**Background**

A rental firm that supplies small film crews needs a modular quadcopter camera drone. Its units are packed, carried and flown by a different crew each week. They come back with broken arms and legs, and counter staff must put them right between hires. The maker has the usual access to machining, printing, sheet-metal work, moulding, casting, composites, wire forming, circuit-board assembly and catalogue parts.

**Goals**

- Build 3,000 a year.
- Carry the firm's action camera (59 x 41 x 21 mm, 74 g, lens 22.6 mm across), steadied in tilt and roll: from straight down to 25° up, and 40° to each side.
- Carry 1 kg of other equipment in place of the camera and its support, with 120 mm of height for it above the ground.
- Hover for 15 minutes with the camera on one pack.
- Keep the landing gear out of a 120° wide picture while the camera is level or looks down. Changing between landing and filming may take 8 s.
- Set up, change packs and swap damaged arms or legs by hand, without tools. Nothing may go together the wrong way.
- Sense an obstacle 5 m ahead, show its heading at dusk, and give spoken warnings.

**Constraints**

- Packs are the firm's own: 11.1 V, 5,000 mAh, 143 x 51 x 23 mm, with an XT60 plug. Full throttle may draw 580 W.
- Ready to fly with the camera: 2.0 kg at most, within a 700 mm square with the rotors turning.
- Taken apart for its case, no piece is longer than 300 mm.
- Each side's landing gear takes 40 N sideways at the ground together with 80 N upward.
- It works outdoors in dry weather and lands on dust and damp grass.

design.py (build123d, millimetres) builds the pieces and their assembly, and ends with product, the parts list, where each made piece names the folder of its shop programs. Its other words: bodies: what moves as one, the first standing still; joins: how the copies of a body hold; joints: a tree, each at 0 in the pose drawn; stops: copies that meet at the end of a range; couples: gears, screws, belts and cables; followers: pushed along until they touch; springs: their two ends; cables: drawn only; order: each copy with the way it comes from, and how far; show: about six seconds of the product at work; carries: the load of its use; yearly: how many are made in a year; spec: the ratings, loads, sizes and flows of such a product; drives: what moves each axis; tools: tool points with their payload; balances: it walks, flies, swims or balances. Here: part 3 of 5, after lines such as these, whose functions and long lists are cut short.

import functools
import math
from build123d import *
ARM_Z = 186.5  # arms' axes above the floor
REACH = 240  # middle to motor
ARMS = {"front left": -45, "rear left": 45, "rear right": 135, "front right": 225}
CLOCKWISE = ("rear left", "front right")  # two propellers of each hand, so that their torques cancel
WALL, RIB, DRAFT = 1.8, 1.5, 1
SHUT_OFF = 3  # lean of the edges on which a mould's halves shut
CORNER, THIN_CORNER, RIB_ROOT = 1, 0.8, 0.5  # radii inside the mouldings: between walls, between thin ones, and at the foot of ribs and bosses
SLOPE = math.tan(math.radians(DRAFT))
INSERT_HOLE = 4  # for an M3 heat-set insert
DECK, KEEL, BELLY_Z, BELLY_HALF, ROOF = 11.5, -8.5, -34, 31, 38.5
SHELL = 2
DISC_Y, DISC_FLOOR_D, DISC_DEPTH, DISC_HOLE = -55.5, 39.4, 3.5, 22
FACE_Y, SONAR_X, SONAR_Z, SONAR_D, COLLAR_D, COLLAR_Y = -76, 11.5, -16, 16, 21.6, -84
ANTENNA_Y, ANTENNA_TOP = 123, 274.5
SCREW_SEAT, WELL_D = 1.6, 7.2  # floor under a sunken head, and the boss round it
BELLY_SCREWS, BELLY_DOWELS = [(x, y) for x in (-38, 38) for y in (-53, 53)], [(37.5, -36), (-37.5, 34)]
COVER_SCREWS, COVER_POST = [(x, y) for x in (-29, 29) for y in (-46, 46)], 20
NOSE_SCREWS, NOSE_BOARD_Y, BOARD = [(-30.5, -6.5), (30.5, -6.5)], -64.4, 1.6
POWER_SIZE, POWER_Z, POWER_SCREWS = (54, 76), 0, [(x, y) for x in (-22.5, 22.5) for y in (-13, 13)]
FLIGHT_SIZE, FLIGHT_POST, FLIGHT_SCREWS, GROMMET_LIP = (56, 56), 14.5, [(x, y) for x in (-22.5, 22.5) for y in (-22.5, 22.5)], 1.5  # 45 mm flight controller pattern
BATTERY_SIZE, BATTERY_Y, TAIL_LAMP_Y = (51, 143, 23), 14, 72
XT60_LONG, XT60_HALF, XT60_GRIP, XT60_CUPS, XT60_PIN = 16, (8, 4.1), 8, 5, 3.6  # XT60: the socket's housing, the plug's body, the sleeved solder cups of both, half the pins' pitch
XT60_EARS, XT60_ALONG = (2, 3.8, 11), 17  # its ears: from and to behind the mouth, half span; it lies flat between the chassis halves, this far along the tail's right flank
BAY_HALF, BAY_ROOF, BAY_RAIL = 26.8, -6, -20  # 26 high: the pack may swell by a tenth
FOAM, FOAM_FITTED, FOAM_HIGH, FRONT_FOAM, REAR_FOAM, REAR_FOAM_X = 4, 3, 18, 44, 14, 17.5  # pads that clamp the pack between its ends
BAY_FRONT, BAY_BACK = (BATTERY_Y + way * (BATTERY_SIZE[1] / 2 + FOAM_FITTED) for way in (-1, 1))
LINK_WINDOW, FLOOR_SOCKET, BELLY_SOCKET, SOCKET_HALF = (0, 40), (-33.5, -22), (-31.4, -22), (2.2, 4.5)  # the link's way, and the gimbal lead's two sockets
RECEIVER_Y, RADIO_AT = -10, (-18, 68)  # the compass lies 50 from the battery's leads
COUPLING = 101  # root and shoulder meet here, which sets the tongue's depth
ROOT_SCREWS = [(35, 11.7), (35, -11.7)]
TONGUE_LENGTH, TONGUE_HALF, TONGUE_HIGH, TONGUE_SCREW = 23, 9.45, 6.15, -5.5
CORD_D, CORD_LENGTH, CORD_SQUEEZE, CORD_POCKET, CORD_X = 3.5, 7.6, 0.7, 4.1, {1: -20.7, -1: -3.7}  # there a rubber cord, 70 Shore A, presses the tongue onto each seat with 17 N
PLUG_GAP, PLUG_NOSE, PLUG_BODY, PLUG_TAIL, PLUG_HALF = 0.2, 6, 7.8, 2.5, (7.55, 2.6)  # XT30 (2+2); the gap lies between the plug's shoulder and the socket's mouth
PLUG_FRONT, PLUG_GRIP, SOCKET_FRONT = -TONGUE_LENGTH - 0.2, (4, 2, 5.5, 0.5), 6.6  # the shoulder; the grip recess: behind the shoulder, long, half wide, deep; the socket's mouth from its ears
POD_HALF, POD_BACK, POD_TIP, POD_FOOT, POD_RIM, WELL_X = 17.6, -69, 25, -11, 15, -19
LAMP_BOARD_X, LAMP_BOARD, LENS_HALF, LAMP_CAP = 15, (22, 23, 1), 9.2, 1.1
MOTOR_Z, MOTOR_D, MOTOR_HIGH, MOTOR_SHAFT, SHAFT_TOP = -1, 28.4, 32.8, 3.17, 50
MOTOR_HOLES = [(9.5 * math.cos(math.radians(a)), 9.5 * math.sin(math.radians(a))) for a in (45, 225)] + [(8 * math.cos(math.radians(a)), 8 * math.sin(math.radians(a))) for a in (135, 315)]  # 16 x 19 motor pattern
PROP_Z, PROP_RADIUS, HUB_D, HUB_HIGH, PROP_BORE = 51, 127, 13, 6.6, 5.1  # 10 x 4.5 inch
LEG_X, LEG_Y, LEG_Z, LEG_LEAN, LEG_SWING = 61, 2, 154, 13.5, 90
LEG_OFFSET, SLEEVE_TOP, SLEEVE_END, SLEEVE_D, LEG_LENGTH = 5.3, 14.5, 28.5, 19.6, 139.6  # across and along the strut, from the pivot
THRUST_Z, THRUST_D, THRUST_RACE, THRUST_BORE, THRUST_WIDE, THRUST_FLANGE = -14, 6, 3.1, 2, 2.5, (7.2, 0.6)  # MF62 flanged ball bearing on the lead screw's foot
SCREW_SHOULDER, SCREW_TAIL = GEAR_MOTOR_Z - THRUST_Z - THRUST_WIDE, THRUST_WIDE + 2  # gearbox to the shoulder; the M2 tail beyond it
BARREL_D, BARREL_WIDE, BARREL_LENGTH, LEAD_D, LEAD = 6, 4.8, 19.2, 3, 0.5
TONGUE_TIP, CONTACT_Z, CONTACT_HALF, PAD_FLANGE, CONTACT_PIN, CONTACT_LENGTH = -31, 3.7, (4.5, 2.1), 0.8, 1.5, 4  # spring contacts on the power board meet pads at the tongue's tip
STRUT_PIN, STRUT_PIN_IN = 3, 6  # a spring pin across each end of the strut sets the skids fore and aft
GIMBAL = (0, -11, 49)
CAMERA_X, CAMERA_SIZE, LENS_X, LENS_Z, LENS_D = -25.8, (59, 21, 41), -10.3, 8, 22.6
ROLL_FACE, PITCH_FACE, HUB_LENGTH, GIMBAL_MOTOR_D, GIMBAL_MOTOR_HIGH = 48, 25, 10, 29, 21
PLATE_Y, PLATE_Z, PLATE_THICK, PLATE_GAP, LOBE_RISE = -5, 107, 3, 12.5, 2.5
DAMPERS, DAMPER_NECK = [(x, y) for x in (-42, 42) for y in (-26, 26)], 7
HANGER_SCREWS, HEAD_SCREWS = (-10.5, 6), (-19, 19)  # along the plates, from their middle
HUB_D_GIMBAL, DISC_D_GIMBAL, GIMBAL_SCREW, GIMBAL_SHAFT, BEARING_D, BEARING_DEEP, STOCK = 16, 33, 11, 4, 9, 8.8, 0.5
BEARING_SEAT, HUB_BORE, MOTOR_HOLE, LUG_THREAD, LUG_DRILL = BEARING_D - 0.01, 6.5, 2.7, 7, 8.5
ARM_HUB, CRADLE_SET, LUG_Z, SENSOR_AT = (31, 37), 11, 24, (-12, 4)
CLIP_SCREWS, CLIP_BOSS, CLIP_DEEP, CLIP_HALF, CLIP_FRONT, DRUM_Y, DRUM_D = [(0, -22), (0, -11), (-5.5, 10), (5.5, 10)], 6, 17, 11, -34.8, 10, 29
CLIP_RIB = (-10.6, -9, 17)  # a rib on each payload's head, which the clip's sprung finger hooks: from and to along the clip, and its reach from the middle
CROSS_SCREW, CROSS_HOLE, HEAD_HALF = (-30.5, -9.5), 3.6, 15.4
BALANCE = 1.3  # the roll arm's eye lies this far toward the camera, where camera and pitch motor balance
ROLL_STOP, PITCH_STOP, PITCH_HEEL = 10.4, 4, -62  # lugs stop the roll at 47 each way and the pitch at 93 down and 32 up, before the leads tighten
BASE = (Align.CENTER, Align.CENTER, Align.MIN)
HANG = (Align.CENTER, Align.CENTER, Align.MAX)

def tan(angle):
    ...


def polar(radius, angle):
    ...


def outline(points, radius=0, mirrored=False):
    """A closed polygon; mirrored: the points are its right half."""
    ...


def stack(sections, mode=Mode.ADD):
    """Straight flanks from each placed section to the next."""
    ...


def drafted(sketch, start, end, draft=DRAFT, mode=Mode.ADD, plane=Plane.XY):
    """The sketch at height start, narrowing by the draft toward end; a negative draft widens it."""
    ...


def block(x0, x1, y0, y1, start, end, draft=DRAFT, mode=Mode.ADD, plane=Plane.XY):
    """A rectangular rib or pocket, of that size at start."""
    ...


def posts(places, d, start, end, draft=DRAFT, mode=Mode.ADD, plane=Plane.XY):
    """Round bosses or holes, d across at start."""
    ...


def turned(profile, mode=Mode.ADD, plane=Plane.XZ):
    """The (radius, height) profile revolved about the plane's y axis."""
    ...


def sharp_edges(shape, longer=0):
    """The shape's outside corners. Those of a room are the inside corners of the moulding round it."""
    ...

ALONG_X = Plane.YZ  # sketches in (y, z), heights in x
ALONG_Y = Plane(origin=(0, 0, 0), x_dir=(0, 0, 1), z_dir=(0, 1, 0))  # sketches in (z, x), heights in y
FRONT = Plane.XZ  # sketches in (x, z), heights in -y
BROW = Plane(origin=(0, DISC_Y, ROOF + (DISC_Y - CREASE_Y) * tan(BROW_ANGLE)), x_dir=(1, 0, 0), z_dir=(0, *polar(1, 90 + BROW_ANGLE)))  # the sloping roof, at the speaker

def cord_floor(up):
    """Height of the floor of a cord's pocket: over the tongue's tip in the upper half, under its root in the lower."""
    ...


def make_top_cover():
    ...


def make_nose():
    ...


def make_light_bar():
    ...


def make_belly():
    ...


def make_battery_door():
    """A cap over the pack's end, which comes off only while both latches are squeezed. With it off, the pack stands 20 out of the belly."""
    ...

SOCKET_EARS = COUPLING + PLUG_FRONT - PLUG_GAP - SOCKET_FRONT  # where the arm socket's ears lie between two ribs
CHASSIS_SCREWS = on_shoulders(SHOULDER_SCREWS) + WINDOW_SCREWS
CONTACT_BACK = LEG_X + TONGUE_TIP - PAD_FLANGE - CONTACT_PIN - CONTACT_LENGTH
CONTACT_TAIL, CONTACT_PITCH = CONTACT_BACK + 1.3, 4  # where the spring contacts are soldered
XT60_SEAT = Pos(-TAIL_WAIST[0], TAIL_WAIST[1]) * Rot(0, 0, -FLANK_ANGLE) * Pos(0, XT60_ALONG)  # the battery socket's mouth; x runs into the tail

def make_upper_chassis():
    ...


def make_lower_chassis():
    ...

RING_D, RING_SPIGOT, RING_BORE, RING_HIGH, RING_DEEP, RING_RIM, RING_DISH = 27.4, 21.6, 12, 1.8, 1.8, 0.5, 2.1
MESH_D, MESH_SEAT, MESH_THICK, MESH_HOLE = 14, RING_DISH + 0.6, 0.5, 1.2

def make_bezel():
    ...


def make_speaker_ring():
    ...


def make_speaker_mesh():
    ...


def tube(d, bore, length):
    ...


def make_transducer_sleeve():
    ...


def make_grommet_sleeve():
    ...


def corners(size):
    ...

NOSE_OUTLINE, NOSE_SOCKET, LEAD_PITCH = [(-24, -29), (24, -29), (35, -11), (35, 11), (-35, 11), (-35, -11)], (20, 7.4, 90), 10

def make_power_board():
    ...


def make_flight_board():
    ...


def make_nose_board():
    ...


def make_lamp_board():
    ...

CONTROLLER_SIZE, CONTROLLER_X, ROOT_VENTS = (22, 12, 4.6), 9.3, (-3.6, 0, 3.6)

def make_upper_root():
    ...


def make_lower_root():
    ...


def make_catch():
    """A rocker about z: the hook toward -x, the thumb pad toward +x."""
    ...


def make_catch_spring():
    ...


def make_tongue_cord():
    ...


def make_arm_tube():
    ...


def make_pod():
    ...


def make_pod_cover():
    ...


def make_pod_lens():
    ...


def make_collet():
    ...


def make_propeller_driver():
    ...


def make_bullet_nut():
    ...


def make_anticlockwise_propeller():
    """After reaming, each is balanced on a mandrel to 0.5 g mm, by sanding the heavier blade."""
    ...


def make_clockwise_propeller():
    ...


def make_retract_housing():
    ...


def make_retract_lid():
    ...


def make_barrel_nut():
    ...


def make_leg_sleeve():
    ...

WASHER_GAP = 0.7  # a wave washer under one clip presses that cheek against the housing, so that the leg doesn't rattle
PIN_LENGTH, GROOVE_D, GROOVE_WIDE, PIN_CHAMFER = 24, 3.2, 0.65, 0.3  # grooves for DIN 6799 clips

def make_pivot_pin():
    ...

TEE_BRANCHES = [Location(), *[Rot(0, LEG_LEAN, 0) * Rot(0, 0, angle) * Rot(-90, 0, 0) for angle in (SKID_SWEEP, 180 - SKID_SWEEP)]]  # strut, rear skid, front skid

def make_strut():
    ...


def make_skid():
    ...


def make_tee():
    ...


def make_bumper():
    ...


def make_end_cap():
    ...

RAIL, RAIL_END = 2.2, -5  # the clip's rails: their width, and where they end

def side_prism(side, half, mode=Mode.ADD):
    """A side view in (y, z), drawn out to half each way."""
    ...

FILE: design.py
HEAD_FLOOR = PLATE_Z + PLATE_GAP + PLATE_THICK - ARM_Z - BELLY_Z
HEAD_PAD = (CLIP_FRONT - 0.2, CROSS_SCREW[0] + 4)
HEAD_LIPS, HEAD_FRONT, HEAD_BACK, HEAD_INNER, HEAD_RAIL = ((-24, -19), (-12, -6)), CLIP_FRONT - 2.3, 28, CLIP_HALF + RAIL + 0.25, SHELL - CLIP_DEEP + 0.15
HEAD_RECESS, HEAD_SIDE_WINDOW, HEAD_CORNER = ((9.3, 2.2), (1.6, 5.5)), (-27.5, -23, -23.5, -19), 4


@functools.cache
def head_windows():
    """Windows in the floor under the lips and pads, which end in their lead-ins; and the stepped recess at the foot of the front."""
    with BuildPart() as windows:
        for y0, y1 in ((HEAD_PAD[0], HEAD_LIPS[0][1]), HEAD_LIPS[1]):
            for way in (-1, 1):
                block(way * (CLIP_HALF - 0.3), way * HEAD_HALF, y0 - 0.3, y1 + 0.3, HEAD_RAIL + 1, HEAD_FLOOR - 1, -SHUT_OFF)
        block(-HEAD_INNER - 0.15, HEAD_INNER + 0.15, HEAD_PAD[0] - 0.3, HEAD_BACK, HEAD_RAIL + 1, HEAD_FLOOR - 1, -0.5, Mode.INTERSECT)  # upright along the walls
        for y0, y1 in (HEAD_PAD, *HEAD_LIPS):
            side_prism([(y0 - 0.5, HEAD_RAIL), (y1 - 1.6, HEAD_RAIL), (y1 + 0.6, HEAD_RAIL + 1.1), (y0 - 0.6, HEAD_RAIL + 1.1)], 20, Mode.SUBTRACT)
        for half, high in HEAD_RECESS:
            block(-half, half, HEAD_FRONT - 1, HEAD_FRONT + 0.8, HEAD_FLOOR + high, HEAD_FLOOR - 1, -SHUT_OFF)
    return windows.part


def head_side_window(way, mode):
    block(*HEAD_SIDE_WINDOW, way * (HEAD_INNER - 0.5), way * (HEAD_HALF + 3), -DRAFT, mode, ALONG_X)


def make_gimbal_head():
    """Slides onto the clip's rails from the front; z = 0 is the belly's underside."""
    front, under, rail = HEAD_FRONT, -CLIP_DEEP - 0.15, HEAD_RAIL
    side = [(front, HEAD_FLOOR), (HEAD_BACK, HEAD_FLOOR), (HEAD_BACK - 1, under - 1.5), (RAIL_END + 1, under - 1.5), (RAIL_END - 0.5, rail + 2.2), (-23.5, rail + 2.2), (-25.5, -3), (front, -1)]
    with BuildPart() as room:
        block(-HEAD_INNER + 0.1, HEAD_INNER - 0.1, front + 2, HEAD_BACK - 2.3, HEAD_FLOOR + SHELL, 0, -0.5)
        fillet(room.edges().filter_by(lambda edge: edge.center().Z < -1), CORNER)
        for way in (-1, 1):
            block(way * 6, way * 7.7, front + 1, RAIL_END, HEAD_FLOOR + 1, under, 0.6, Mode.SUBTRACT)  # runners under the clip
        fillet([edge for edge in sharp_edges(room.part, longer=8) if edge.center().Z < under], RIB_ROOT)
    with BuildPart() as head:
        block(-HEAD_HALF - 0.3, HEAD_HALF + 0.3, front, HEAD_BACK, HEAD_FLOOR, -1, 0.5)
        side_prism(side, 20, Mode.INTERSECT)
        extrude((FRONT * outline([(HEAD_HALF + 1, HEAD_FLOOR), (HEAD_HALF + 1, -2 - HEAD_CORNER), (HEAD_HALF - HEAD_CORNER - 1, 0)], mirrored=True)).faces(), 40, both=True, mode=Mode.INTERSECT)
        add(room.part, mode=Mode.SUBTRACT)
        for way in (-1, 1):
            for y0, y1 in HEAD_LIPS:  # lips over its rails
                block(way * (CLIP_HALF + 0.3), way * (HEAD_HALF - 0.5), y0, y1, rail, rail + 2)
            block(way * (CLIP_HALF - 0.02), way * (HEAD_HALF - 0.5), front + 1, HEAD_PAD[1], rail, CROSS_SCREW[1] + 4, 0.5)  # pads that the cross screw draws onto the clip
            head_side_window(way, Mode.SUBTRACT)
        block(HEAD_HALF - 0.4, CLIP_RIB[2], *CLIP_RIB[:2], HEAD_FLOOR, rail + 2.2, 0.5)  # the clip's finger hooks in front of it
        side_prism([(RAIL_END - 5, under), (RAIL_END + 0.1, under - 1.5), (RAIL_END + 0.1, under)], 8, Mode.SUBTRACT)  # the runners' lead-in
        add(head_windows(), mode=Mode.SUBTRACT)
        posts([(0, PLATE_Y + y) for y in HEAD_SCREWS], 3.4, HEAD_FLOOR - 1, HEAD_FLOOR + SHELL + 0.5, 0, Mode.SUBTRACT)
        posts([CROSS_SCREW], CROSS_HOLE, 0, 20, 0, Mode.SUBTRACT, ALONG_X)
        posts([CROSS_SCREW], INSERT_HOLE, 0, -20, 0, Mode.SUBTRACT, ALONG_X)
    return head.part


PLATE_HALF, LOBE_D = 32, 15
PLATE_CRANK = [(0, 0), (21.5, 0), (24, -2), (28, -2), (34.5, LOBE_RISE), (52, LOBE_RISE)]  # the underside, across the aircraft


def make_damper_plate():
    quarter = [(33, 7), (46, 20), (36, 30), (33, PLATE_HALF), (24, PLATE_HALF), (22.5, 27), (13, 24.5)]
    half = [(x, -y) for x, y in reversed(quarter)] + quarter
    with BuildPart() as plate:
        with BuildSketch(Plane.XY.offset(-5)):
            add(outline(half, 1, True))
            with Locations(*DAMPERS):
                Circle(LOBE_D / 2)
                Circle(DAMPER_NECK / 2, mode=Mode.SUBTRACT)
            with Locations((-16, 0), (16, 0)):
                RectangleRounded(10, 34, 4, mode=Mode.SUBTRACT)
            with Locations(*[(0, y) for y in HANGER_SCREWS + HEAD_SCREWS]):
                Circle(1.7, mode=Mode.SUBTRACT)
        extrude(amount=15)
        band = PLATE_CRANK + [(x, z + PLATE_THICK) for x, z in reversed(PLATE_CRANK)]
        extrude((FRONT * outline([point for point in band if point[0]], mirrored=True)).faces(), 40, both=True, mode=Mode.INTERSECT)
    return plate.part


def motor_hub(plane, face):
    """As cast, along the plane's y axis: a bearing hub, and a disc with stock on the motor's face."""
    start = face - HUB_LENGTH
    turned([(2.6, start), (HUB_D_GIMBAL / 2 - 0.6, start + 0.25), (HUB_D_GIMBAL / 2, start + 1), (HUB_D_GIMBAL / 2, face - 2.3), (DISC_D_GIMBAL / 2, face - 2), (DISC_D_GIMBAL / 2, face + STOCK), (2.6, face + STOCK)], plane=plane)


def hub_core(plane, face, mode=Mode.SUBTRACT):
    turned([(0, face - HUB_LENGTH - 1), (2.7, face - HUB_LENGTH - 1), (2.8, face - BEARING_DEEP + STOCK), (3.6, face - BEARING_DEEP + STOCK), (4.05, face + 1), (0, face + 1)], mode, plane)


def machine_hub(plane, face, lead):
    """The motor's face, the seat of a 684 bearing and the holes for screws and lead, along the plane's z axis."""
    out = Mode.SUBTRACT
    posts([(0, 0)], DISC_D_GIMBAL + 2, face, face + 1, 0, out, plane)
    posts([(0, 0)], BEARING_SEAT, face - BEARING_DEEP, face + 1, 0, out, plane)
    posts([(0, 0)], HUB_BORE, face - HUB_LENGTH - 0.5, face, 0, out, plane)
    posts([*MOTOR_SCREWS, lead], MOTOR_HOLE, face - 2.6, face + 1, 0, out, plane)


LEAD_SLEEVE = (MOTOR_HOLE + 0.3, 2, 2)  # keeps a motor's lead off the hole's edges


def make_lead_sleeve():
    with BuildPart() as sleeve:
        tube(*LEAD_SLEEVE)
    return sleeve.part


ROLL_PLANE = Plane.XY  # profiles turned about y
PITCH_PLANE = Plane(origin=(0, 0, 0), x_dir=(0, -1, 0), z_dir=(0, 0, 1))  # profiles turned about x
HANGER_TOP, HANGER_HALF = PLATE_Z - GIMBAL[2], 4.5
HANGER_HOLES = [(0, PLATE_Y + y - GIMBAL[1]) for y in HANGER_SCREWS]
MOTOR_SCREWS, ROLL_LEAD, PITCH_LEAD = [(0, -GIMBAL_SCREW), (0, GIMBAL_SCREW)], polar(GIMBAL_SCREW, -40), polar(GIMBAL_SCREW, 50)
DISC_WINDOWS = [polar(11.8, angle) for angle in (45, 135, 225)]


@functools.cache
def hanger_casting():
    top = HANGER_TOP + STOCK
    side = outline([(-8.5, top), (16, top), (16, top - 5.5), (8.5, top - 5.5), (8.2, 45), (39.5, 31.5), (41, 19), (ROLL_FACE - 1, 14), (ROLL_FACE - 1, 5), (39, 5), (39, 12), (28.5, 17.5), (28, 28.5), (7, 38.5), (-0.7, 44.5), (-1, top - 5.5), (-8.5, top - 5.5)], 1)
    pockets = [outline([(1.6, 51), (1.6, 45.6), (8.2, 40.4), (13, 38.2), (13.8, 40), (5.9, 43.6), (5.9, 51)], 0.8), outline([(30.4, 29.8), (30.8, 19), (38.6, 15), (38.8, 19), (37.4, 29.8), (24, 35.6), (23.2, 33.4)], 0.8)]
    window = outline([(33.4, 29), (33.6, 19.2), (37.2, 17.4), (37.4, 19), (36.2, 29)], 0.7)
    lug = outline([(ARM_HUB[0] + 2, -ROLL_STOP), (ARM_HUB[1] + 2, -ROLL_STOP), (ARM_HUB[1] + 2.5, -7), (ROLL_FACE - 1, -7), (ROLL_FACE - 1, -ROLL_STOP - 4.5), (ARM_HUB[0] + 2, -ROLL_STOP - 2.5)])
    with BuildPart() as casting:
        for way in (-1, 1):
            drafted(side, 0, way * HANGER_HALF, 2, plane=ALONG_X)
            drafted(lug, 0, way * 1.5, 2, plane=ALONG_X)  # the roll arm's underside meets it
            drafted(window, 0, way * 1.5, -5, Mode.SUBTRACT, ALONG_X)
            for pocket in pockets:
                drafted(pocket, way * HANGER_HALF, way * 1.3, 5, Mode.SUBTRACT, ALONG_X)
        motor_hub(ROLL_PLANE, ROLL_FACE)
        hub_core(ROLL_PLANE, ROLL_FACE)
    return casting.part


def make_hanger():
    with BuildPart() as hanger:
        add(hanger_casting())
        machine_hub(ALONG_Y, ROLL_FACE, ROLL_LEAD)
        posts(DISC_WINDOWS, HUB_BORE, ROLL_FACE - 2.6, ROLL_FACE + 1, 0, Mode.SUBTRACT, ALONG_Y)
        block(-6, 6, -10, 18, HANGER_TOP, HANGER_TOP + 1, 0, Mode.SUBTRACT)
        posts(HANGER_HOLES, 3, HANGER_TOP, HANGER_TOP - 6, 0, Mode.SUBTRACT)  # M3
    return hanger.part


ROLL_ARM_HALF, LUG_RELIEF = 6, 1.5  # the cradle's lower lug swings past the arm's tail


@functools.cache
def roll_arm_casting():
    front, back, inner, tail = *ARM_HUB, PITCH_FACE - HUB_LENGTH, -BALANCE - ROLL_STOP
    plan = outline([(tail, front + LUG_RELIEF), (LENS_X + 4.5, front + LUG_RELIEF), (LENS_X + 6.5, front), (4.5, front), (inner + 0.8, 16), (inner + 0.8, 5), (PITCH_FACE - 1, 5), (PITCH_FACE - 1, 21), (10, back), (tail, back)], 1)
    with BuildPart() as casting:
        for up in (-1, 1):
            drafted(plan, 0, up * ROLL_ARM_HALF, 2)
            drafted(outline([(17.6, 17), (21.8, 17), (21.8, 20.2), (9.6, 34.2), (6.6, 32)], 0.9), 0, up * ROLL_ARM_HALF, -3, Mode.SUBTRACT)
            posts([(19.8, 12.2)], 3.6, 0, up * ROLL_ARM_HALF, -3, Mode.SUBTRACT)
            block(inner - 3, inner + 2, -PITCH_STOP - 3, -PITCH_STOP, 0, up * ROLL_ARM_HALF, 1.5)  # the cradle's gusset and heel meet it
        motor_hub(PITCH_PLANE, PITCH_FACE)
        hub_core(PITCH_PLANE, PITCH_FACE)
    return casting.part


def make_roll_arm():
    with BuildPart() as arm:
        add(roll_arm_casting())
        machine_hub(ALONG_X, PITCH_FACE, PITCH_LEAD)
        posts([(0, -BALANCE)], GIMBAL_SHAFT, ARM_HUB[0] - 1, ARM_HUB[1] + 1, 0, Mode.SUBTRACT, ALONG_Y)
        posts([(-BALANCE, sum(ARM_HUB) / 2)], 3, 0, ROLL_ARM_HALF, 0, Mode.SUBTRACT)  # M3 set screw
    return arm.part


CAMERA_SIDE, CAMERA_BACK, CAMERA_TOP = CAMERA_X + CAMERA_SIZE[0] / 2, CAMERA_SIZE[1] / 2, CAMERA_SIZE[2] / 2
PAD_SIZE, PAD_FITTED = (20, 1.5, 24), 1  # foam, squeezed by a third
CRADLE_BACK, CRADLE_END = CAMERA_BACK + PAD_FITTED + 2.4, PITCH_FACE - HUB_LENGTH - 0.8
LUGS = [(LENS_X, -LUG_Z), (LENS_X, LUG_Z)]

@functools.cache
def cradle_casting():
    side, back = CAMERA_SIDE + 0.05, -CRADLE_BACK
    with BuildPart() as casting:
        drafted(outline([(side + 2.6, CAMERA_TOP + 2.6), (-23, CAMERA_TOP + 2.6), (-23, -6), (LENS_X - 2.6, -LUG_Z), (LENS_X + 2.6, -LUG_Z), (side + 2.6, -14)]), back, -CAMERA_BACK - PAD_FITTED, 1.5, plane=FRONT)
        block(side, side + 2.6, -14, CAMERA_TOP + 2.6, back, 7, 1, plane=FRONT)  # beside the camera
        block(-23, side + 2.6, CAMERA_TOP + 0.05, CAMERA_TOP + 2.6, back, -1, 1.5, plane=FRONT)  # over it
        posts(LUGS, 2 * (LUG_Z - CAMERA_TOP) - 0.1, back, CAMERA_BACK, 1, plane=FRONT)
        block(side + 1, CRADLE_END, -3.4, PITCH_STOP - 0.05, back, 0, 1, plane=FRONT)  # gusset behind the shaft's boss
        drafted(outline([(side + 1, 18), (side + 1, 15), (CRADLE_END - 2.3, 3), (CRADLE_END - 0.1, 3), (CRADLE_END - 0.1, 4.5)]), back, 5 + back, 1.5, plane=FRONT)  # brace above it
        posts([(0, 0)], 6.3, side + 1, CRADLE_END - 0.3, 0, plane=ALONG_X)
        root = Vector(polar(PITCH_STOP - 0.25, PITCH_HEEL - 90))
        heel = [(CRADLE_BACK, -8.6), tuple(root + Vector(polar(7.4, PITCH_HEEL)))[:2], tuple(root)[:2]]
        stack([FRONT.offset(-y) * Pos(CRADLE_END - 1.6, z / 2) * outline(corners((3 - 2 * (CRADLE_BACK - y) * SLOPE, -z))) for y, z in heel])  # its heel
    return casting.part


def make_cradle():
    with BuildPart() as cradle:
        add(cradle_casting())
        posts([(0, 0)], GIMBAL_SHAFT, CAMERA_SIDE - 1, CRADLE_END + 1, 0, Mode.SUBTRACT, ALONG_X)
        posts([(0, CRADLE_SET)], 3, 0, CRADLE_BACK, 0, Mode.SUBTRACT, ALONG_Y)  # M3 set screw
        posts(LUGS, 2, CAMERA_BACK, CAMERA_BACK - LUG_THREAD, 0, Mode.SUBTRACT, FRONT)  # M2
        posts(LUGS, 1.6, CAMERA_BACK, CAMERA_BACK - LUG_DRILL, 0, Mode.SUBTRACT, FRONT)
    return cradle.part


CLAMP_THICK, CLAMP_HIGH, CLAMP_EAR = 2.4, 5, 3.4


def make_lens_clamp():
    """Lies on z = 0, round the lens."""
    ends = [(0, z - LENS_Z) for _, z in LUGS]
    with BuildPart() as clamp:
        with BuildSketch():
            Circle(15)
            add(outline([(CLAMP_EAR, ends[0][1]), (4.2, -22.5), (12.2, -8.5), (7, 12.5), (3, ends[1][1] + 0.8)], mirrored=True))
            with Locations(*ends):
                Circle(CLAMP_EAR)
                Circle(1.1, mode=Mode.SUBTRACT)
            with Locations((0, -21)):
                SlotOverall(13, 4.4, rotation=90, mode=Mode.SUBTRACT)
        extrude(amount=CLAMP_THICK)
        turned([(0, 1), (13.6, 1), (13.4, 4.4), (12.8, CLAMP_HIGH), (0, CLAMP_HIGH)])
        posts([(0, 0)], LENS_D + 0.2, CLAMP_HIGH, 0, -DRAFT, Mode.SUBTRACT)
        posts([polar(14, angle) for angle in range(25, 360, 60)], 2.2, CLAMP_THICK + 0.6, CLAMP_HIGH + 1, -3, Mode.SUBTRACT)  # notches in the rim
    return clamp.part


# ---------------------------------------------------------------- bought parts
def brick(x0, x1, y0, y1, z0, z1, mode=Mode.ADD):
    with Locations(((x0 + x1) / 2, (y0 + y1) / 2, (z0 + z1) / 2)):
        Box(abs(x1 - x0), abs(y1 - y0), abs(z1 - z0), mode=mode)


def key_socket(across, top, deep):
    with BuildSketch(Plane.XY.offset(top)) as key:
        RegularPolygon(across / 2, 6, major_radius=False)
    extrude(key.sketch, -deep, mode=Mode.SUBTRACT)


@functools.cache
def tapping_screw(length):
    with BuildPart() as screw:
        turned([(0, -length), (0.2, -length), (1.1, 1.76 - length), (1.1, 0), (2.1, 0), (2.1, 1.06), (1.4, 1.8), (0, 1.8)])
        with Locations((0, 0, 1.8)):
            Box(2.2, 0.5, 2, mode=Mode.SUBTRACT)
            Box(0.5, 2.2, 2, mode=Mode.SUBTRACT)
    return screw.part


@functools.cache
def socket_screw(d, length, head, high, crown, key):
    with BuildPart() as screw:
        turned([(0, -length), (0.38 * d, -length), (d / 2, 0.12 * d - length), (d / 2, 0), (head / 2, 0), (head / 2, high - (head - crown) * 0.42), (crown / 2, high), (0, high)])
        key_socket(key, high, 0.55 * high)
    return screw.part


def cap_screw(d, length):
    head = {2: 3.8, 2.5: 4.5, 3: 5.5}[d]
    return socket_screw(d, length, head, d, head - 0.4, {2: 1.5, 2.5: 2, 3: 2.5}[d])


def button_screw(length):
    return socket_screw(3, length, 5.7, 1.65, 2.8, 2)


def make_set_screw():
    with BuildPart() as screw:
        turned([(0, -4), (1.15, -4), (1.5, -3.64), (1.5, 0), (0, 0)])
        key_socket(1.5, 0, 1.5)
    return screw.part


@functools.cache
def hex_nut(d, across, high):
    with BuildPart() as nut:
        with BuildSketch():
            RegularPolygon(across / 2, 6, major_radius=False)
            Circle(d / 2, mode=Mode.SUBTRACT)
        extrude(amount=high)
    return nut.part


def make_head_nut():
    with BuildPart() as nut:
        add(hex_nut(3, 5.5, 2.4))
        turned([(1.5, 2.4), (2.6, 2.4), (2.6, 3.6), (2.2, 4), (1.5, 4)])  # nylon collar
    return nut.part


@functools.cache
def thumb_screw(d, length, head, high, neck, collar):
    """A fluted knob on a collar, with a steel stud toward -z."""
    with BuildPart() as screw:
        turned([(0, -length), (0.38 * d, -length), (d / 2, 0.12 * d - length), (d / 2, 0), (neck / 2, 0), (neck / 2, collar), (head / 2, collar), (head / 2, collar + high - 0.6), (head / 2 - 0.6, collar + high), (0, collar + high)])
        with Locations((0, 0, collar)), PolarLocations(head / 2 + min(0.7, head / 17), 10):
            Cylinder(head / 11, high, align=BASE, mode=Mode.SUBTRACT)
    return screw.part


@functools.cache
def bush(d, bore, length):
    with BuildPart() as ring:
        tube(d, bore, length)
    return ring.part


def make_insert():
    with BuildPart() as insert:
        turned([(1.5, 0), (2, 0), (2, -4), (1.5, -4)])
    return insert.part


def make_pivot_clip():
    """Its mouth looks toward +x."""
    with BuildPart() as clip:
        tube(7, GROOVE_D, 0.6)
        brick(0, 3.5, -1.4, 1.4, 0, 0.6, Mode.SUBTRACT)
    return clip.part


@functools.cache
def spring_pin(length):
    with BuildPart() as pin:
        Cylinder(STRUT_PIN / 2, length)
        chamfer(pin.edges().filter_by(GeomType.CIRCLE), 0.3)
        Cylinder(STRUT_PIN / 2 - 0.6, length, mode=Mode.SUBTRACT)
        with Locations((0, -STRUT_PIN / 2)):
            Box(0.36, STRUT_PIN, length, mode=Mode.SUBTRACT)
    return pin.part


RING_FOOT, RING_TOP, POST_TOP = 3.5, 22.4, 23  # the rotor motor's steel ring, and the post that holds its bearings
MOTOR_BEARING, MOTOR_RACE, MOTOR_BEARING_WIDE = 7, 4.6, 3
MOTOR_BEARINGS = (0, POST_TOP - MOTOR_BEARING_WIDE)


def make_motor_base():
    with BuildPart() as base:
        turned([(2.9, 0), (11.5, 0), (13, 1.5), (13, 3.2), (4.4, 3.2), (4.4, POST_TOP), (2.9, POST_TOP)])
        for z in MOTOR_BEARINGS:
            posts([(0, 0)], MOTOR_BEARING, z, z + MOTOR_BEARING_WIDE, 0, Mode.SUBTRACT)
        posts(MOTOR_HOLES, 3, 0, 3.2, 0, Mode.SUBTRACT)
        with PolarLocations(9, 4):
            Cylinder(1.8, 7, mode=Mode.SUBTRACT)
    return base.part


@functools.cache
def wound_stator(top):
    """Twelve wound teeth, 22 across."""
    with BuildPart() as stator:
        turned([(4.4, 4), (10, 4), (11, 5.5), (11, top - 1.5), (10, top), (4.4, top)])
        with PolarLocations(9.5, 12):
            Box(6.5, 0.9, 50, mode=Mode.SUBTRACT)
    return stator.part


def make_motor_windings():
    return wound_stator(POST_TOP)


def make_motor_ring():
    with BuildPart() as ring:
        with BuildSketch(Plane.XY.offset(RING_FOOT)):
            Circle(MOTOR_D / 2)
            Circle(11.3, mode=Mode.SUBTRACT)
            with PolarLocations(11.6, 14):  # between the magnets
                Rectangle(2.6, 1.2, mode=Mode.SUBTRACT)
        extrude(amount=RING_TOP - RING_FOOT)
    return ring.part


def make_motor_cap():
    with BuildPart() as cap:
        turned([(12.4, RING_TOP), (MOTOR_D / 2, RING_TOP), (MOTOR_D / 2, 24), (10, 30.5), (4.6, 30.5), (4.6, MOTOR_HIGH), (MOTOR_SHAFT / 2, MOTOR_HIGH), (MOTOR_SHAFT / 2, POST_TOP), (2.2, POST_TOP), (3, 24.5), (9, 24.5)])
        with BuildSketch(Plane.XY.offset(24)):  # five swept scoops between the spokes
            with PolarLocations(13.4, 5):
                SlotOverall(15, 9.6, rotation=-30)
        extrude(amount=8, mode=Mode.SUBTRACT)
        posts([(0, 27.4)], 1.6, 5, 8, 0, Mode.SUBTRACT, ALONG_X)  # socket of the shaft's grub screw
        posts([polar(6.6, angle) for angle in range(40, 360, 72)], 1.6, 30.5, 28.5, 0, Mode.SUBTRACT)  # a hole on each spoke
    return cap.part


def make_motor_shaft():
    with BuildPart() as shaft:
        turned([(0, -1.6), (1.3, -1.6), (1.3, -0.7), (2.8, -0.7), (2.8, -0.1), (MOTOR_SHAFT / 2, -0.1), (MOTOR_SHAFT / 2, SHAFT_TOP - MOTOR_Z - 0.3), (1.3, SHAFT_TOP - MOTOR_Z), (0, SHAFT_TOP - MOTOR_Z)])  # with its circlip
    return shaft.part


def make_speed_controller():
    length, width, high = CONTROLLER_SIZE
    with BuildPart() as controller:
        Box(length, width, high - 2)
        with GridLocations(4.2, 4.4, 3, 2):  # six transistors
            Box(3.3, 3.3, high)
        with Locations((-8.4, 0, 0), (8.4, 0, 0)):
            Box(3.2, 7, high)
        with Locations((-4.3, 0, 0), (4.7, 0, 0)):
            Box(2, width, high)
    return controller.part


def plug_nose(x, more):
    """The keyed section of the arm plug's nose."""
    wide, high, key = 6.7 + more, 1.9 + more, 1 + 0.5 * more
    return ALONG_X.offset(x) * outline([(-wide, -high), (wide, -high), (wide, high - key), (wide - key, high), (-wide, high)])


def make_arm_plug():
    (half, high), back, (grip, long, wide, deep) = PLUG_HALF, PLUG_FRONT + PLUG_BODY, PLUG_GRIP
    with BuildPart() as plug:
        brick(PLUG_FRONT, back, -half, half, -high, high)
        brick(back, back + PLUG_TAIL, -6, 6, -1.8, 1.8)
        stack([plug_nose(PLUG_FRONT - x, more) for x, more in ((0, 0), (PLUG_NOSE - 0.5, 0), (PLUG_NOSE, -0.5))])
        for up in (-1, 1):
            brick(PLUG_FRONT + grip - long / 2, PLUG_FRONT + grip + long / 2, -wide, wide, up * (high - deep), up * high, Mode.SUBTRACT)
    return plug.part


def make_arm_socket():
    """Its origin lies between its ears."""
    half, high = PLUG_HALF
    with BuildPart() as socket:
        brick(-4, SOCKET_FRONT, -half, half, -high, high)
        brick(-1, 1, -9.5, 9.5, -high, high)
        stack([plug_nose(SOCKET_FRONT - deep, more) for deep, more in ((PLUG_NOSE + 0.2, 0.1), (0.4, 0.1), (0, 0.5))], Mode.SUBTRACT)
    return socket.part


def make_leg_pads():
    """A grooved body that the tongue's end wall holds; the wall's outer face lies on x = 0."""
    wide, high = CONTACT_HALF
    with BuildPart() as pads:
        brick(0, 1.75, -3.5, 3.5, -1.4, 1.4)
        for x in (-PAD_FLANGE, 1.75):
            brick(x, x + PAD_FLANGE, -wide, wide, -high, high)
    return pads.part


def make_leg_contact():
    """Its two pins, 2.5 long when free, are drawn pressed in by 1, with their tips on x = 0."""
    wide, high = CONTACT_HALF
    with BuildPart() as contact:
        brick(-CONTACT_PIN - CONTACT_LENGTH, -CONTACT_PIN, -wide, wide, -high, high)
        poles = (-CONTACT_PITCH / 2, CONTACT_PITCH / 2)
        posts([(y, 0) for y in poles], 1.5, -CONTACT_PIN, 0, 0, plane=ALONG_X)
        posts([(CONTACT_TAIL - CONTACT_BACK - CONTACT_PIN - CONTACT_LENGTH, y) for y in poles], 0.8, -high, -high - BOARD - 0.8, 0)  # solder tails
    return contact.part


GIMBAL_SOCKET_HIGH, GIMBAL_PLUG_HIGH = 6, 3.5


def make_gimbal_socket():
    """Hangs by its flange from z = 0, its mouth down."""
    wide, long = SOCKET_HALF
    with BuildPart() as socket:
        brick(-wide, wide, -long, long, -GIMBAL_SOCKET_HIGH, 0)
        brick(-wide - 0.8, wide + 0.8, -long - 0.8, long + 0.8, 0, 1)
        brick(-1.5, 1.5, -3.7, 3.7, -GIMBAL_SOCKET_HIGH, -2, Mode.SUBTRACT)
        brick(0.7, 1.6, 2.9, 3.8, -GIMBAL_SOCKET_HIGH, -1.9)  # the key fills one corner
    return socket.part


def make_gimbal_plug():
    with BuildPart() as plug:
        brick(-1.9, 1.9, -4.2, 4.2, -GIMBAL_SOCKET_HIGH - GIMBAL_PLUG_HIGH, -GIMBAL_SOCKET_HIGH)
        brick(-1.51, 1.51, -3.71, 3.71, -GIMBAL_SOCKET_HIGH, -2.2)
        brick(0.65, 1.6, 2.85, 3.8, -GIMBAL_SOCKET_HIGH, -2.1, Mode.SUBTRACT)  # for the socket's key
    return plug.part


def make_battery():
    with BuildPart() as pack:
        Box(*BATTERY_SIZE, align=BASE)
        fillet(pack.edges(), 2)
    return pack.part


@functools.cache
def battery_pad(wide):
    """Stuck to y = 0, as it is before the pack squeezes it."""
    with BuildPart() as pad:
        brick(-wide / 2, wide / 2, 0, FOAM, -FOAM_HIGH / 2, FOAM_HIGH / 2)
    return pad.part


def make_battery_socket():
    (half, high), (start, end, span) = XT60_HALF, XT60_EARS
    with BuildPart() as socket:
        brick(-half, half, -high, high, 0, XT60_LONG)
        brick(-span, span, -high, high, start, end)
        posts([(-XT60_PIN, 0), (XT60_PIN, 0)], 5, XT60_LONG, XT60_LONG + XT60_CUPS, 0)
        brick(-7, 7, -3.2, 3.2, 0, 7.5, Mode.SUBTRACT)
    return socket.part


def make_battery_plug():
    half, high = XT60_HALF
    with BuildPart() as plug:
        brick(-half, half, -high, high, -XT60_GRIP, 0)
        brick(-7.015, 7.015, -3.215, 3.215, 0, 7.3)
        posts([(-XT60_PIN, 0), (XT60_PIN, 0)], 5, -XT60_GRIP, -XT60_GRIP - XT60_CUPS, 0)
    return plug.part


def make_antenna():
    length = ANTENNA_TOP - ARM_Z - DECK
    with BuildPart() as antenna:
        with BuildSketch(Plane.XZ):
            with BuildLine():
                Polyline((0, length), (0, -8), (3, -8), (3, 0), (5.4, 0), (5.4, 10), (3.9, length - 12), (3.8, length - 3.8))
                RadiusArc((3.8, length - 3.8), (0, length), -3.8)
            make_face()
        revolve(axis=Axis.Z)
    return antenna.part


def make_tail_lamp():
    with BuildPart() as lamp:
        turned([(0, 0), (2.9, 0), (2.9, 1), (2.5, 1), (2.5, 6.1), (0, 6.1)])
        with Locations((0, 0, 6.1)):
            Sphere(2.48)
        Box(3, 0.5, 4, align=HANG)
    return lamp.part


SPEAKER_D = 28  # outside diameter
SPEAKER_H = 5  # depth over all
SPEAKER_RIM = 2  # width of the gasket on the rim
SPEAKER_RIM_H = 0.6  # gasket thickness
SPEAKER_TRAY = 2.6  # basket depth, gasket's face to floor
SPEAKER_FLOOR = 22  # diameter of the basket's floor
SPEAKER_CUP = 13.5  # magnet cup diameter
SPEAKER_VENT = 2.2  # vents in the floor


def make_speaker_basket():
    a, b, g = SPEAKER_D / 2 - SPEAKER_RIM - 0.8, SPEAKER_FLOOR / 2, -SPEAKER_RIM_H
    with BuildPart() as basket:
        with BuildSketch(Plane.XZ):  # 0.5 mm sheet, pressed to a tray with a flat rim
            with BuildLine():
                Polyline((0, -SPEAKER_TRAY), (b, -SPEAKER_TRAY), (a, g), (SPEAKER_D / 2, g), (SPEAKER_D / 2, g - 0.5), (a + 0.5, g - 0.5), (b + 0.4, -SPEAKER_TRAY - 0.5), (0, -SPEAKER_TRAY - 0.5), close=True)
            make_face()
        revolve(axis=Axis.Z)
        with PolarLocations((SPEAKER_CUP + SPEAKER_FLOOR) / 4, 6):
            Cylinder(SPEAKER_VENT / 2, 100, mode=Mode.SUBTRACT)
        with Locations((0, 0, -SPEAKER_H)):
            Cylinder(SPEAKER_CUP / 2, SPEAKER_H - SPEAKER_TRAY, align=(Align.CENTER, Align.CENTER, Align.MIN))  # the magnet in its cup
        fillet(basket.edges().group_by(Axis.Z)[0], 0.5)
    return basket.part


def make_speaker_cone():
    a, g, c = SPEAKER_D / 2 - SPEAKER_RIM, -SPEAKER_RIM_H, SPEAKER_CUP * 0.36
    roll, low = 0.07 * SPEAKER_D, -SPEAKER_TRAY + 0.6
    with BuildPart() as cone:
        with BuildSketch(Plane.XZ):  # rim, roll, cone and dome: one curve drawn twice, 0.25 mm apart
            with BuildLine():
                for up in (0, 0.25):
                    Line((a - 0.02, g + up), (a - 0.8, g + up))
                    ThreePointArc((a - 0.8, g + up), (a - 0.8 - roll / 2, g + up + 0.1 * roll), (a - 0.8 - roll, g + up))
                    Line((a - 0.8 - roll, g + up), (c, low + up))
                    ThreePointArc((c, low + up), (c / 2, low + up + 0.19 * c), (0, low + up + 0.25 * c))
                Line((a - 0.02, g), (a - 0.02, g + 0.25))
                Line((0, low + 0.25 * c), (0, low + 0.25 * c + 0.25))
            make_face()
        revolve(axis=Axis.Z)
    return cone.part


def make_speaker_gasket():
    with BuildPart() as gasket:
        Cylinder(SPEAKER_D / 2, SPEAKER_RIM_H, align=(Align.CENTER, Align.CENTER, Align.MAX))
        Cylinder(SPEAKER_D / 2 - SPEAKER_RIM, SPEAKER_RIM_H, align=(Align.CENTER, Align.CENTER, Align.MAX), mode=Mode.SUBTRACT)
    return gasket.part


def make_speaker_terminals():
    wide = (SPEAKER_FLOOR - SPEAKER_CUP) / 2 - 0.6
    with BuildPart() as terminals:
        with Locations((0, -(SPEAKER_FLOOR + SPEAKER_CUP) / 4, -SPEAKER_TRAY - 0.5)):
            Box(SPEAKER_CUP * 0.38, wide, 0.6, align=(Align.CENTER, Align.CENTER, Align.MAX))
        with Locations((-SPEAKER_CUP * 0.1, -(SPEAKER_FLOOR + SPEAKER_CUP) / 4, -SPEAKER_TRAY - 1.1), (SPEAKER_CUP * 0.1, -(SPEAKER_FLOOR + SPEAKER_CUP) / 4, -SPEAKER_TRAY - 1.1)):
            Cylinder(min(wide, SPEAKER_CUP * 0.2) * 0.4, 0.2, align=(Align.CENTER, Align.CENTER, Align.MAX))  # solder
    return terminals.part


def make_transducer():
    """Its face lies on z = 0, its two leads point to -z."""
    with BuildPart() as can:
        turned([(0, -12), (SONAR_D / 2, -12), (SONAR_D / 2, 0), (7, 0), (7, -1), (4, -1.6), (0, -0.8)])
        posts([(-LEAD_PITCH / 2, 0), (LEAD_PITCH / 2, 0)], 1, -12, COLLAR_Y + 1 - NOSE_BOARD_Y - 1, 0)
    return can.part


def make_receiver():
    with BuildPart() as module:  # patch aerial up, shield can down
        brick(-12.5, 12.5, -12.5, 12.5, -4, 0)
        brick(-14, 14, -14, 14, -5, -4)
        brick(-8, 8, -6, 6, -7.4, -5)
    return module.part


def make_radio():
    with BuildPart() as module:
        brick(-8, 8, -13, 13, 0, 1.6)
        brick(-7, 7, -8, 9, 1.6, 4)
    return module.part


def make_grommet():
    with BuildPart() as grommet:
        low, high = GROMMET_LIP, GROMMET_LIP + BOARD
        turned([(1.5, 0), (3, 0), (3, low), (2, low), (2, high), (3, high), (3, high + low), (1.5, high + low)])
    return grommet.part


def make_gear_motor():
    """N20; the gearbox's front lies on z = 0, the can above it."""
    with BuildPart() as motor:
        brick(-6, 6, -5, 5, 0, 9)
        with BuildSketch(Plane.XY.offset(9)):
            Circle(6)
            Rectangle(13, 10, mode=Mode.INTERSECT)
        extrude(amount=15)
        posts([(0, 0)], 5, 24, 25, 0)
        posts([(0, 0)], 4, 0, -0.8, 0)
        posts([(0, 0)], 3.06, -1, 3, 0, Mode.SUBTRACT)
        posts([(0, 0)], 6.8, 1.5, 4.7, 0, Mode.SUBTRACT)
        for x in (-4, 4):  # solder tags, bent over
            brick(x - 0.2, x + 0.2, -0.9, 0.9, 24, 25.6)
            brick(x, 1.4 * x, -0.9, 0.9, 25.2, 25.6)
    return motor.part


def make_lead_screw():
    with BuildPart() as screw:
        tip, tail = -SCREW_SHOULDER - SCREW_TAIL, THRUST_BORE / 2
        turned([(0, tip), (tail - 0.2, tip), (tail, tip + 0.2), (tail, -SCREW_SHOULDER), (LEAD_D / 2, -SCREW_SHOULDER), (LEAD_D / 2, 1.6), (3.3, 1.6), (3.3, 4.6), (0, 4.6)])  # with the gearbox's last wheel
    return screw.part


def make_thrust_outer_ring():
    with BuildPart() as ring:
        tube(THRUST_D, THRUST_RACE + 1.3, THRUST_WIDE)
        tube(THRUST_FLANGE[0], THRUST_RACE + 1.3, THRUST_FLANGE[1])
        posts([(0, 0)], THRUST_D - 1, 0.2, THRUST_WIDE - 0.2, 0)  # balls and shields
        posts([(0, 0)], THRUST_RACE, 0, THRUST_WIDE, 0, Mode.SUBTRACT)
    return ring.part


def make_damper_ball():
    low, high = PLATE_THICK, PLATE_GAP
    with BuildPart() as ball:
        with BuildSketch(Plane.XZ):
            with BuildLine():
                neck, middle = DAMPER_NECK / 2, (low + high) / 2
                Polyline((5.6, low), (neck, low), (neck, 0), (5, 0), (5, -1), (2.2, -1), (2.2, low + 1.2))
                ThreePointArc((2.2, low + 1.2), (5.6, middle), (2.2, high - 1.2))
                Polyline((2.2, high - 1.2), (2.2, high + low + 1), (5, high + low + 1), (5, high + low), (neck, high + low), (neck, high), (5.6, high))
                ThreePointArc((5.6, high), (7.3, middle), (5.6, low))
            make_face()
        revolve(axis=Axis.Z)
    return ball.part


GIMBAL_BOX, GIMBAL_BOX_FLOOR = (10, -30, 12, 5.6), 2  # half width, front, back, height


def make_gimbal_controller():
    half, front, back, high = GIMBAL_BOX
    with BuildPart() as case:
        brick(-half, half, front, back, 0, high)
        chamfer(case.edges().group_by(Axis.Z)[-1], 0.8)
        posts([(0, y) for y in HANGER_SCREWS], 6, GIMBAL_BOX_FLOOR, high, 0, Mode.SUBTRACT)
        posts([(0, y) for y in HANGER_SCREWS], 3.3, 0, high, 0, Mode.SUBTRACT)
    return case.part


def make_gimbal_stator():
    """Its mounting face lies on z = 0."""
    with BuildPart() as stator:
        turned([(2.05, 0), (13.8, 0), (13.8, 1), (12.7, 1), (12.7, 3.6), (4.4, 3.6), (4.4, 15), (2.05, 15)])
        posts(MOTOR_SCREWS, 2.5, 0, 3.6, 0, Mode.SUBTRACT)
    return stator.part


def make_gimbal_windings():
    return wound_stator(15)


BAND_TOP = 13.5


def make_gimbal_ring():
    with BuildPart() as ring:
        turned([(13, 1.3), (GIMBAL_MOTOR_D / 2, 1.3), (GIMBAL_MOTOR_D / 2, BAND_TOP), (11.3, BAND_TOP), (11.3, 4.2), (13, 4.2)])
        with PolarLocations(11.6, 14):  # between the magnets
            Box(2.6, 1.2, 2 * BAND_TOP, mode=Mode.SUBTRACT)
    return ring.part


SHAFT_FLAT, SHAFT_REACH = 1.5, 17


def make_gimbal_bell():
    """The end cap with the shaft, whose flat looks toward +x."""
    r = GIMBAL_MOTOR_D / 2
    with BuildPart() as bell:
        turned([(0, -SHAFT_REACH), (1.7, -SHAFT_REACH), (2, 0.3 - SHAFT_REACH), (2, 15.2), (12, 15.6), (12, BAND_TOP), (r, BAND_TOP), (r, GIMBAL_MOTOR_HIGH - 0.5), (r - 0.5, GIMBAL_MOTOR_HIGH), (0, GIMBAL_MOTOR_HIGH)])
        brick(SHAFT_FLAT, 3, -3, 3, -SHAFT_REACH, -HUB_LENGTH - 1, Mode.SUBTRACT)
        posts([(0, 0)], 2, GIMBAL_MOTOR_HIGH, GIMBAL_MOTOR_HIGH - 0.4, 0, Mode.SUBTRACT)
        for angle in (0, 135):  # sockets of the shaft's grub screws
            posts([(0, 18)], 3, r - 3, r, 0, Mode.SUBTRACT, ALONG_X.rotated((0, 0, angle)))
    return bell.part


DISPLAY, MODE_BUTTON, CAMERA_LAMPS = (-43.3, 6.6, 12.4, 16), (-43.1, -11), [(-32.8, -7.7), (-32.8, -15)]


def camera_outline():
    return Pos(CAMERA_X, 0) * outline(corners(CAMERA_SIZE[::2]), 1.5)


def make_camera_body():
    with BuildPart() as case:
        drafted(camera_outline(), -CAMERA_BACK, CAMERA_BACK - 2.5, 0, plane=FRONT)
        posts([(MODE_BUTTON[0], 0.5)], 13, CAMERA_TOP - 0.4, CAMERA_TOP, 0, Mode.SUBTRACT)  # shutter button
        posts([(MODE_BUTTON[0], 0.5)], 11, CAMERA_TOP - 0.4, CAMERA_TOP, 0)
        posts([(-51, -5.5)], 2.6, CAMERA_TOP - 0.4, CAMERA_TOP, 0, Mode.SUBTRACT)  # lamp
        posts([(-32 + x, -5.5) for x in (-2.4, 0, 2.4)], 1.4, CAMERA_TOP - 1, CAMERA_TOP, 0, Mode.SUBTRACT)  # microphone
    return case.part


def make_camera_face():
    x, z, wide, high = DISPLAY
    with BuildPart() as face:
        drafted(camera_outline(), CAMERA_BACK - 2.5, CAMERA_BACK, 0, plane=FRONT)
        chamfer(face.edges().group_by(Axis.Y)[0], 0.6)
        drafted(Pos(x, z) * outline(corners((wide, high)), 1.2), CAMERA_BACK - 1, CAMERA_BACK, 0, Mode.SUBTRACT, FRONT)
        posts([MODE_BUTTON], 12.4, CAMERA_BACK - 0.6, CAMERA_BACK, 0, Mode.SUBTRACT, FRONT)
        posts([MODE_BUTTON], 10.6, CAMERA_BACK - 0.6, CAMERA_BACK + 0.4, 20, plane=FRONT)
        posts(CAMERA_LAMPS, 4, CAMERA_BACK - 2.5, CAMERA_BACK, 0, Mode.SUBTRACT, FRONT)
    return face.part


def make_camera_display():
    x, z, wide, high = DISPLAY
    with BuildPart() as display:
        drafted(Pos(x, z) * outline(corners((wide, high)), 1.2), CAMERA_BACK - 1, CAMERA_BACK - 0.3, 0, plane=FRONT)
    return display.part


def make_camera_lens():
    with BuildPart() as lens:
        with BuildSketch(Plane.XZ):
            with BuildLine():
                Polyline((0, 7.2), (0, 0), (LENS_D / 2, 0), (LENS_D / 2, 6.2), (10.4, 7), (8.6, 7), (7.6, 5.4), (6, 5.4))
                RadiusArc((6, 5.4), (0, 7.2), -11)
            make_face()
        revolve(axis=Axis.Z)
    return lens.part


def make_camera_pad():
    with BuildPart() as pad:
        Box(*PAD_SIZE, align=(Align.CENTER, Align.MAX, Align.CENTER))
    return pad.part


def make_motion_sensor():
    with BuildPart() as module:
        brick(-8, 8, 0, 1.2, -6, 6)
        brick(-2, 2, 1.2, 2.2, -2, 2)
    return module.part


# ---------------------------------------------------------------- places
BODY = Pos(0, 0, ARM_Z)
OVER = Rot(180, 0, 0)
TO_X, TO_Y, TO_FRONT = Rot(0, 90, 0), Rot(-90, 0, 0), Rot(90, 0, 0)  # turn a piece's z axis that way
ARM_AT = [BODY * Rot(0, 0, angle) for angle in ARMS.values()]
ROOTS = [arm * Pos(COUPLING, 0, 0) for arm in ARM_AT]
PODS = [arm * Pos(REACH, 0, 0) for arm in ARM_AT]
MOTORS = [pod * Pos(0, 0, MOTOR_Z) for pod in PODS]
ANTICLOCKWISE_PODS, CLOCKWISE_PODS = ([at for at, name in zip(PODS, ARMS) if (name in CLOCKWISE) == turns] for turns in (False, True))
NUT_AT = Pos(0, 0, PROP_Z + HUB_HIGH / 2) * Rot(0, 0, 35)
KEYING = [OVER if name in CLOCKWISE else Location() for name in ARMS]  # plugs lie turned over in the clockwise arms, so that the hands can't be swapped
CATCH_SIDES = [root * side for root in ROOTS for side in (Location(), OVER)]
LAMP_BOARD_AT = Location(ALONG_X.offset(LAMP_BOARD_X)) * Pos(0, POD_FOOT + WALL + LAMP_BOARD[1] / 2)
LEGS = {"left": Pos(LEG_X, LEG_Y, LEG_Z), "right": Pos(-LEG_X, LEG_Y, LEG_Z) * Rot(0, 0, 180)}
PIVOTS = [leg * Pos(0, WASHER_GAP / 2, 0) for leg in LEGS.values()]
SLEEVES = [leg * Rot(0, -LEG_LEAN, 0) for leg in LEGS.values()]
TEES = [sleeve * Pos(-LEG_OFFSET, 0, -LEG_LENGTH) for sleeve in SLEEVES]
SKIDS = [tee * branch for tee in TEES for branch in TEE_BRANCHES[1:]]
POWER_AT, FLIGHT_AT = BODY * Pos(0, 0, POWER_Z), BODY * Pos(0, 0, FLIGHT_POST + GROMMET_LIP)
NOSE_BOARD_AT = BODY * Pos(0, NOSE_BOARD_Y, 0) * TO_FRONT
DISC_AT = BODY * BROW.location * Pos(0, 0, -DISC_DEPTH)
SPEAKER_AT = DISC_AT * Pos(0, 0, -SHELL) * Rot(0, 0, 180)
CLIP_AT = BODY * Pos(0, 0, BELLY_Z)
GIMBAL_SOCKETS = [BODY * Pos(*FLOOR_SOCKET, KEEL + WALL), BODY * Pos(*BELLY_SOCKET, BELLY_Z + SHELL)]
XT60_AT, BATTERY_MIDDLE = BODY * XT60_SEAT * ALONG_X.location, BELLY_Z + SHELL + BATTERY_SIZE[2] / 2
LOWER_PLATE, UPPER_PLATE = Pos(0, PLATE_Y, PLATE_Z), Pos(0, PLATE_Y, PLATE_Z + PLATE_GAP)
CROSS = Pos(GIMBAL)
CAMERA_AT = CROSS * Pos(BALANCE, 0, 0)
GIMBAL_MOTORS = [CROSS * Pos(0, ROLL_FACE, 0) * TO_Y * Rot(0, 0, -90), CAMERA_AT * Pos(PITCH_FACE, 0, 0) * TO_X * Rot(0, 0, 90)]  # the shafts' flats look up and back
CLAMP_AT = CAMERA_AT * Pos(LENS_X, -CAMERA_BACK, LENS_Z) * TO_FRONT
CROSS_SCREW_SEAT = HEAD_HALF + 0.3 - (CROSS_SCREW[1] - HEAD_FLOOR - 3) * tan(0.5)

if __name__ == "__main__":
    short, long, cord = tapping_screw(6.5), tapping_screw(9.5), make_tongue_cord()
    upper_root, lower_root, catch, spring, arm_tube, pod, pod_cover, pod_lens, lamp_board = make_upper_root(), make_lower_root(), make_catch(), make_catch_spring(), make_arm_tube(), make_pod(), make_pod_cover(), make_pod_lens(), make_lamp_board()
    motor_base, windings, motor_ring, motor_cap, motor_shaft = make_motor_base(), make_motor_windings(), make_motor_ring(), make_motor_cap(), make_motor_shaft()
    collet, driver, bullet_nut, anticlockwise, clockwise = make_collet(), make_propeller_driver(), make_bullet_nut(), make_anticlockwise_propeller(), make_clockwise_propeller()
    controller, arm_plug, arm_socket, grommet, transducer, transducer_sleeve = make_speed_controller(), make_arm_plug(), make_arm_socket(), make_grommet(), make_transducer(), make_transducer_sleeve()
    housing, lid, gear_motor, lead_screw, barrel_nut, pivot_pin = make_retract_housing(), make_retract_lid(), make_gear_motor(), make_lead_screw(), make_barrel_nut(), make_pivot_pin()
    sleeve, strut, tee, skid, bumper, end_cap = make_leg_sleeve(), make_strut(), make_tee(), make_skid(), make_bumper(), make_end_cap()
    plate, ball, gimbal_stator, gimbal_ring, gimbal_bell, set_screw = make_damper_plate(), make_damper_ball(), make_gimbal_stator(), make_gimbal_ring(), make_gimbal_bell(), make_set_screw()
    assembly = Compound(children=[
        BODY * make_lower_chassis(),  # Lower chassis-1
        BODY * make_upper_chassis(),  # Upper chassis-1
        *[BODY * Pos(x, y, SCREW_SEAT) * short for x, y in CHASSIS_SCREWS],  # Chassis screw

        *[arm * Pos(SOCKET_EARS, 0, 0) * keying * arm_socket for arm, keying in zip(ARM_AT, KEYING)],  # Arm socket
        *[arm * Pos(COUPLING + CORD_X[up], -CORD_LENGTH / 2, cord_floor(up) - up * CORD_D / 2) * TO_Y * cord for up in (-1, 1) for arm in ARM_AT],  # Tongue cord
        POWER_AT * make_power_board(),  # Power board-1
        *[POWER_AT * Pos(x, y, BOARD) * short for x, y in POWER_SCREWS],  # Power board screw
        XT60_AT * make_battery_socket(),  # Battery socket-1
        BODY * Pos(*RADIO_AT, BAY_ROOF + WALL) * make_radio(),  # Radio-1
        BODY * Pos(0, ANTENNA_Y, DECK) * make_antenna(),  # Antenna-1
        BODY * Pos(0, ANTENNA_Y, DECK - WALL) * OVER * hex_nut(6, 10, 3.2),  # Antenna nut-1
        BODY * Pos(0, TAIL_LAMP_Y, DECK - WALL - 1) * make_tail_lamp(),  # Tail lamp-1
        FLIGHT_AT * make_flight_board(),  # Flight board-1
        *[BODY * Pos(x, y, FLIGHT_POST) * grommet for x, y in FLIGHT_SCREWS],  # Grommet
        *[BODY * Pos(x, y, FLIGHT_POST) * make_grommet_sleeve() for x, y in FLIGHT_SCREWS],  # Grommet sleeve
        *[FLIGHT_AT * Pos(x, y, BOARD + GROMMET_LIP) * long for x, y in FLIGHT_SCREWS],  # Flight board screw
        BODY * make_top_cover(),  # Top cover-1
        *[BODY * Pos(x, y, COVER_POST - SCREW_SEAT) * OVER * short for x, y in COVER_SCREWS],  # Cover screw
        DISC_AT * make_bezel(),  # Bezel-1
        DISC_AT * make_speaker_ring(),  # Speaker ring-1
        DISC_AT * Pos(0, 0, RING_HIGH - MESH_SEAT) * make_speaker_mesh(),  # Speaker mesh-1
        SPEAKER_AT * make_speaker_basket(),  # Speaker basket-1
        SPEAKER_AT * make_speaker_cone(),  # Speaker cone-1
        SPEAKER_AT * make_speaker_gasket(),  # Speaker gasket-1
        SPEAKER_AT * make_speaker_terminals(),  # Speaker terminals-1
        BODY * Pos(0, RECEIVER_Y, ROOF - SHELL) * make_receiver(),  # Satellite receiver-1
        BODY * make_belly(),  # Belly-1
        *[BODY * Pos(x, y, KEEL - SCREW_SEAT) * OVER * short for x, y in BELLY_SCREWS],  # Belly screw
        BODY * make_nose(),  # Nose-1
        BODY * make_light_bar(),  # Light bar-1
        NOSE_BOARD_AT * make_nose_board(),  # Nose board-1
        *[BODY * Pos(x, COLLAR_Y + 1, SONAR_Z) * TO_FRONT * transducer for x in (-SONAR_X, SONAR_X)],  # Transducer
        *[BODY * Pos(x, COLLAR_Y + 0.6, SONAR_Z) * TO_Y * transducer_sleeve for x in (-SONAR_X, SONAR_X)],  # Transducer sleeve
        *[BODY * Pos(x, NOSE_BOARD_Y + 1.92, z) * TO_Y * long for x, z in NOSE_SCREWS],  # Nose screw
        BODY * Pos(0, BATTERY_Y, BELLY_Z + SHELL) * make_battery(),  # Battery-1
        XT60_AT * make_battery_plug(),  # Battery plug-1
        BODY * Pos(0, BAY_FRONT, BATTERY_MIDDLE) * battery_pad(FRONT_FOAM),  # Front battery pad-1
        *[BODY * Pos(x, BAY_BACK - FOAM, BATTERY_MIDDLE) * battery_pad(REAR_FOAM) for x in (-REAR_FOAM_X, REAR_FOAM_X)],  # Rear battery pad
        BODY * make_battery_door(),  # Battery door-1
        *[root * lower_root for root in ROOTS],  # Lower root
        *[root * upper_root for root in ROOTS],  # Upper root
        *[root * Pos(x, y, SCREW_SEAT) * short for root in ROOTS for x, y in ROOT_SCREWS + [(TONGUE_SCREW, 0)]],  # Root screw
        *[root * keying * arm_plug for root, keying in zip(ROOTS, KEYING)],  # Arm plug
        *[root * Pos(CONTROLLER_X, 0, 0) * controller for root in ROOTS],  # Speed controller
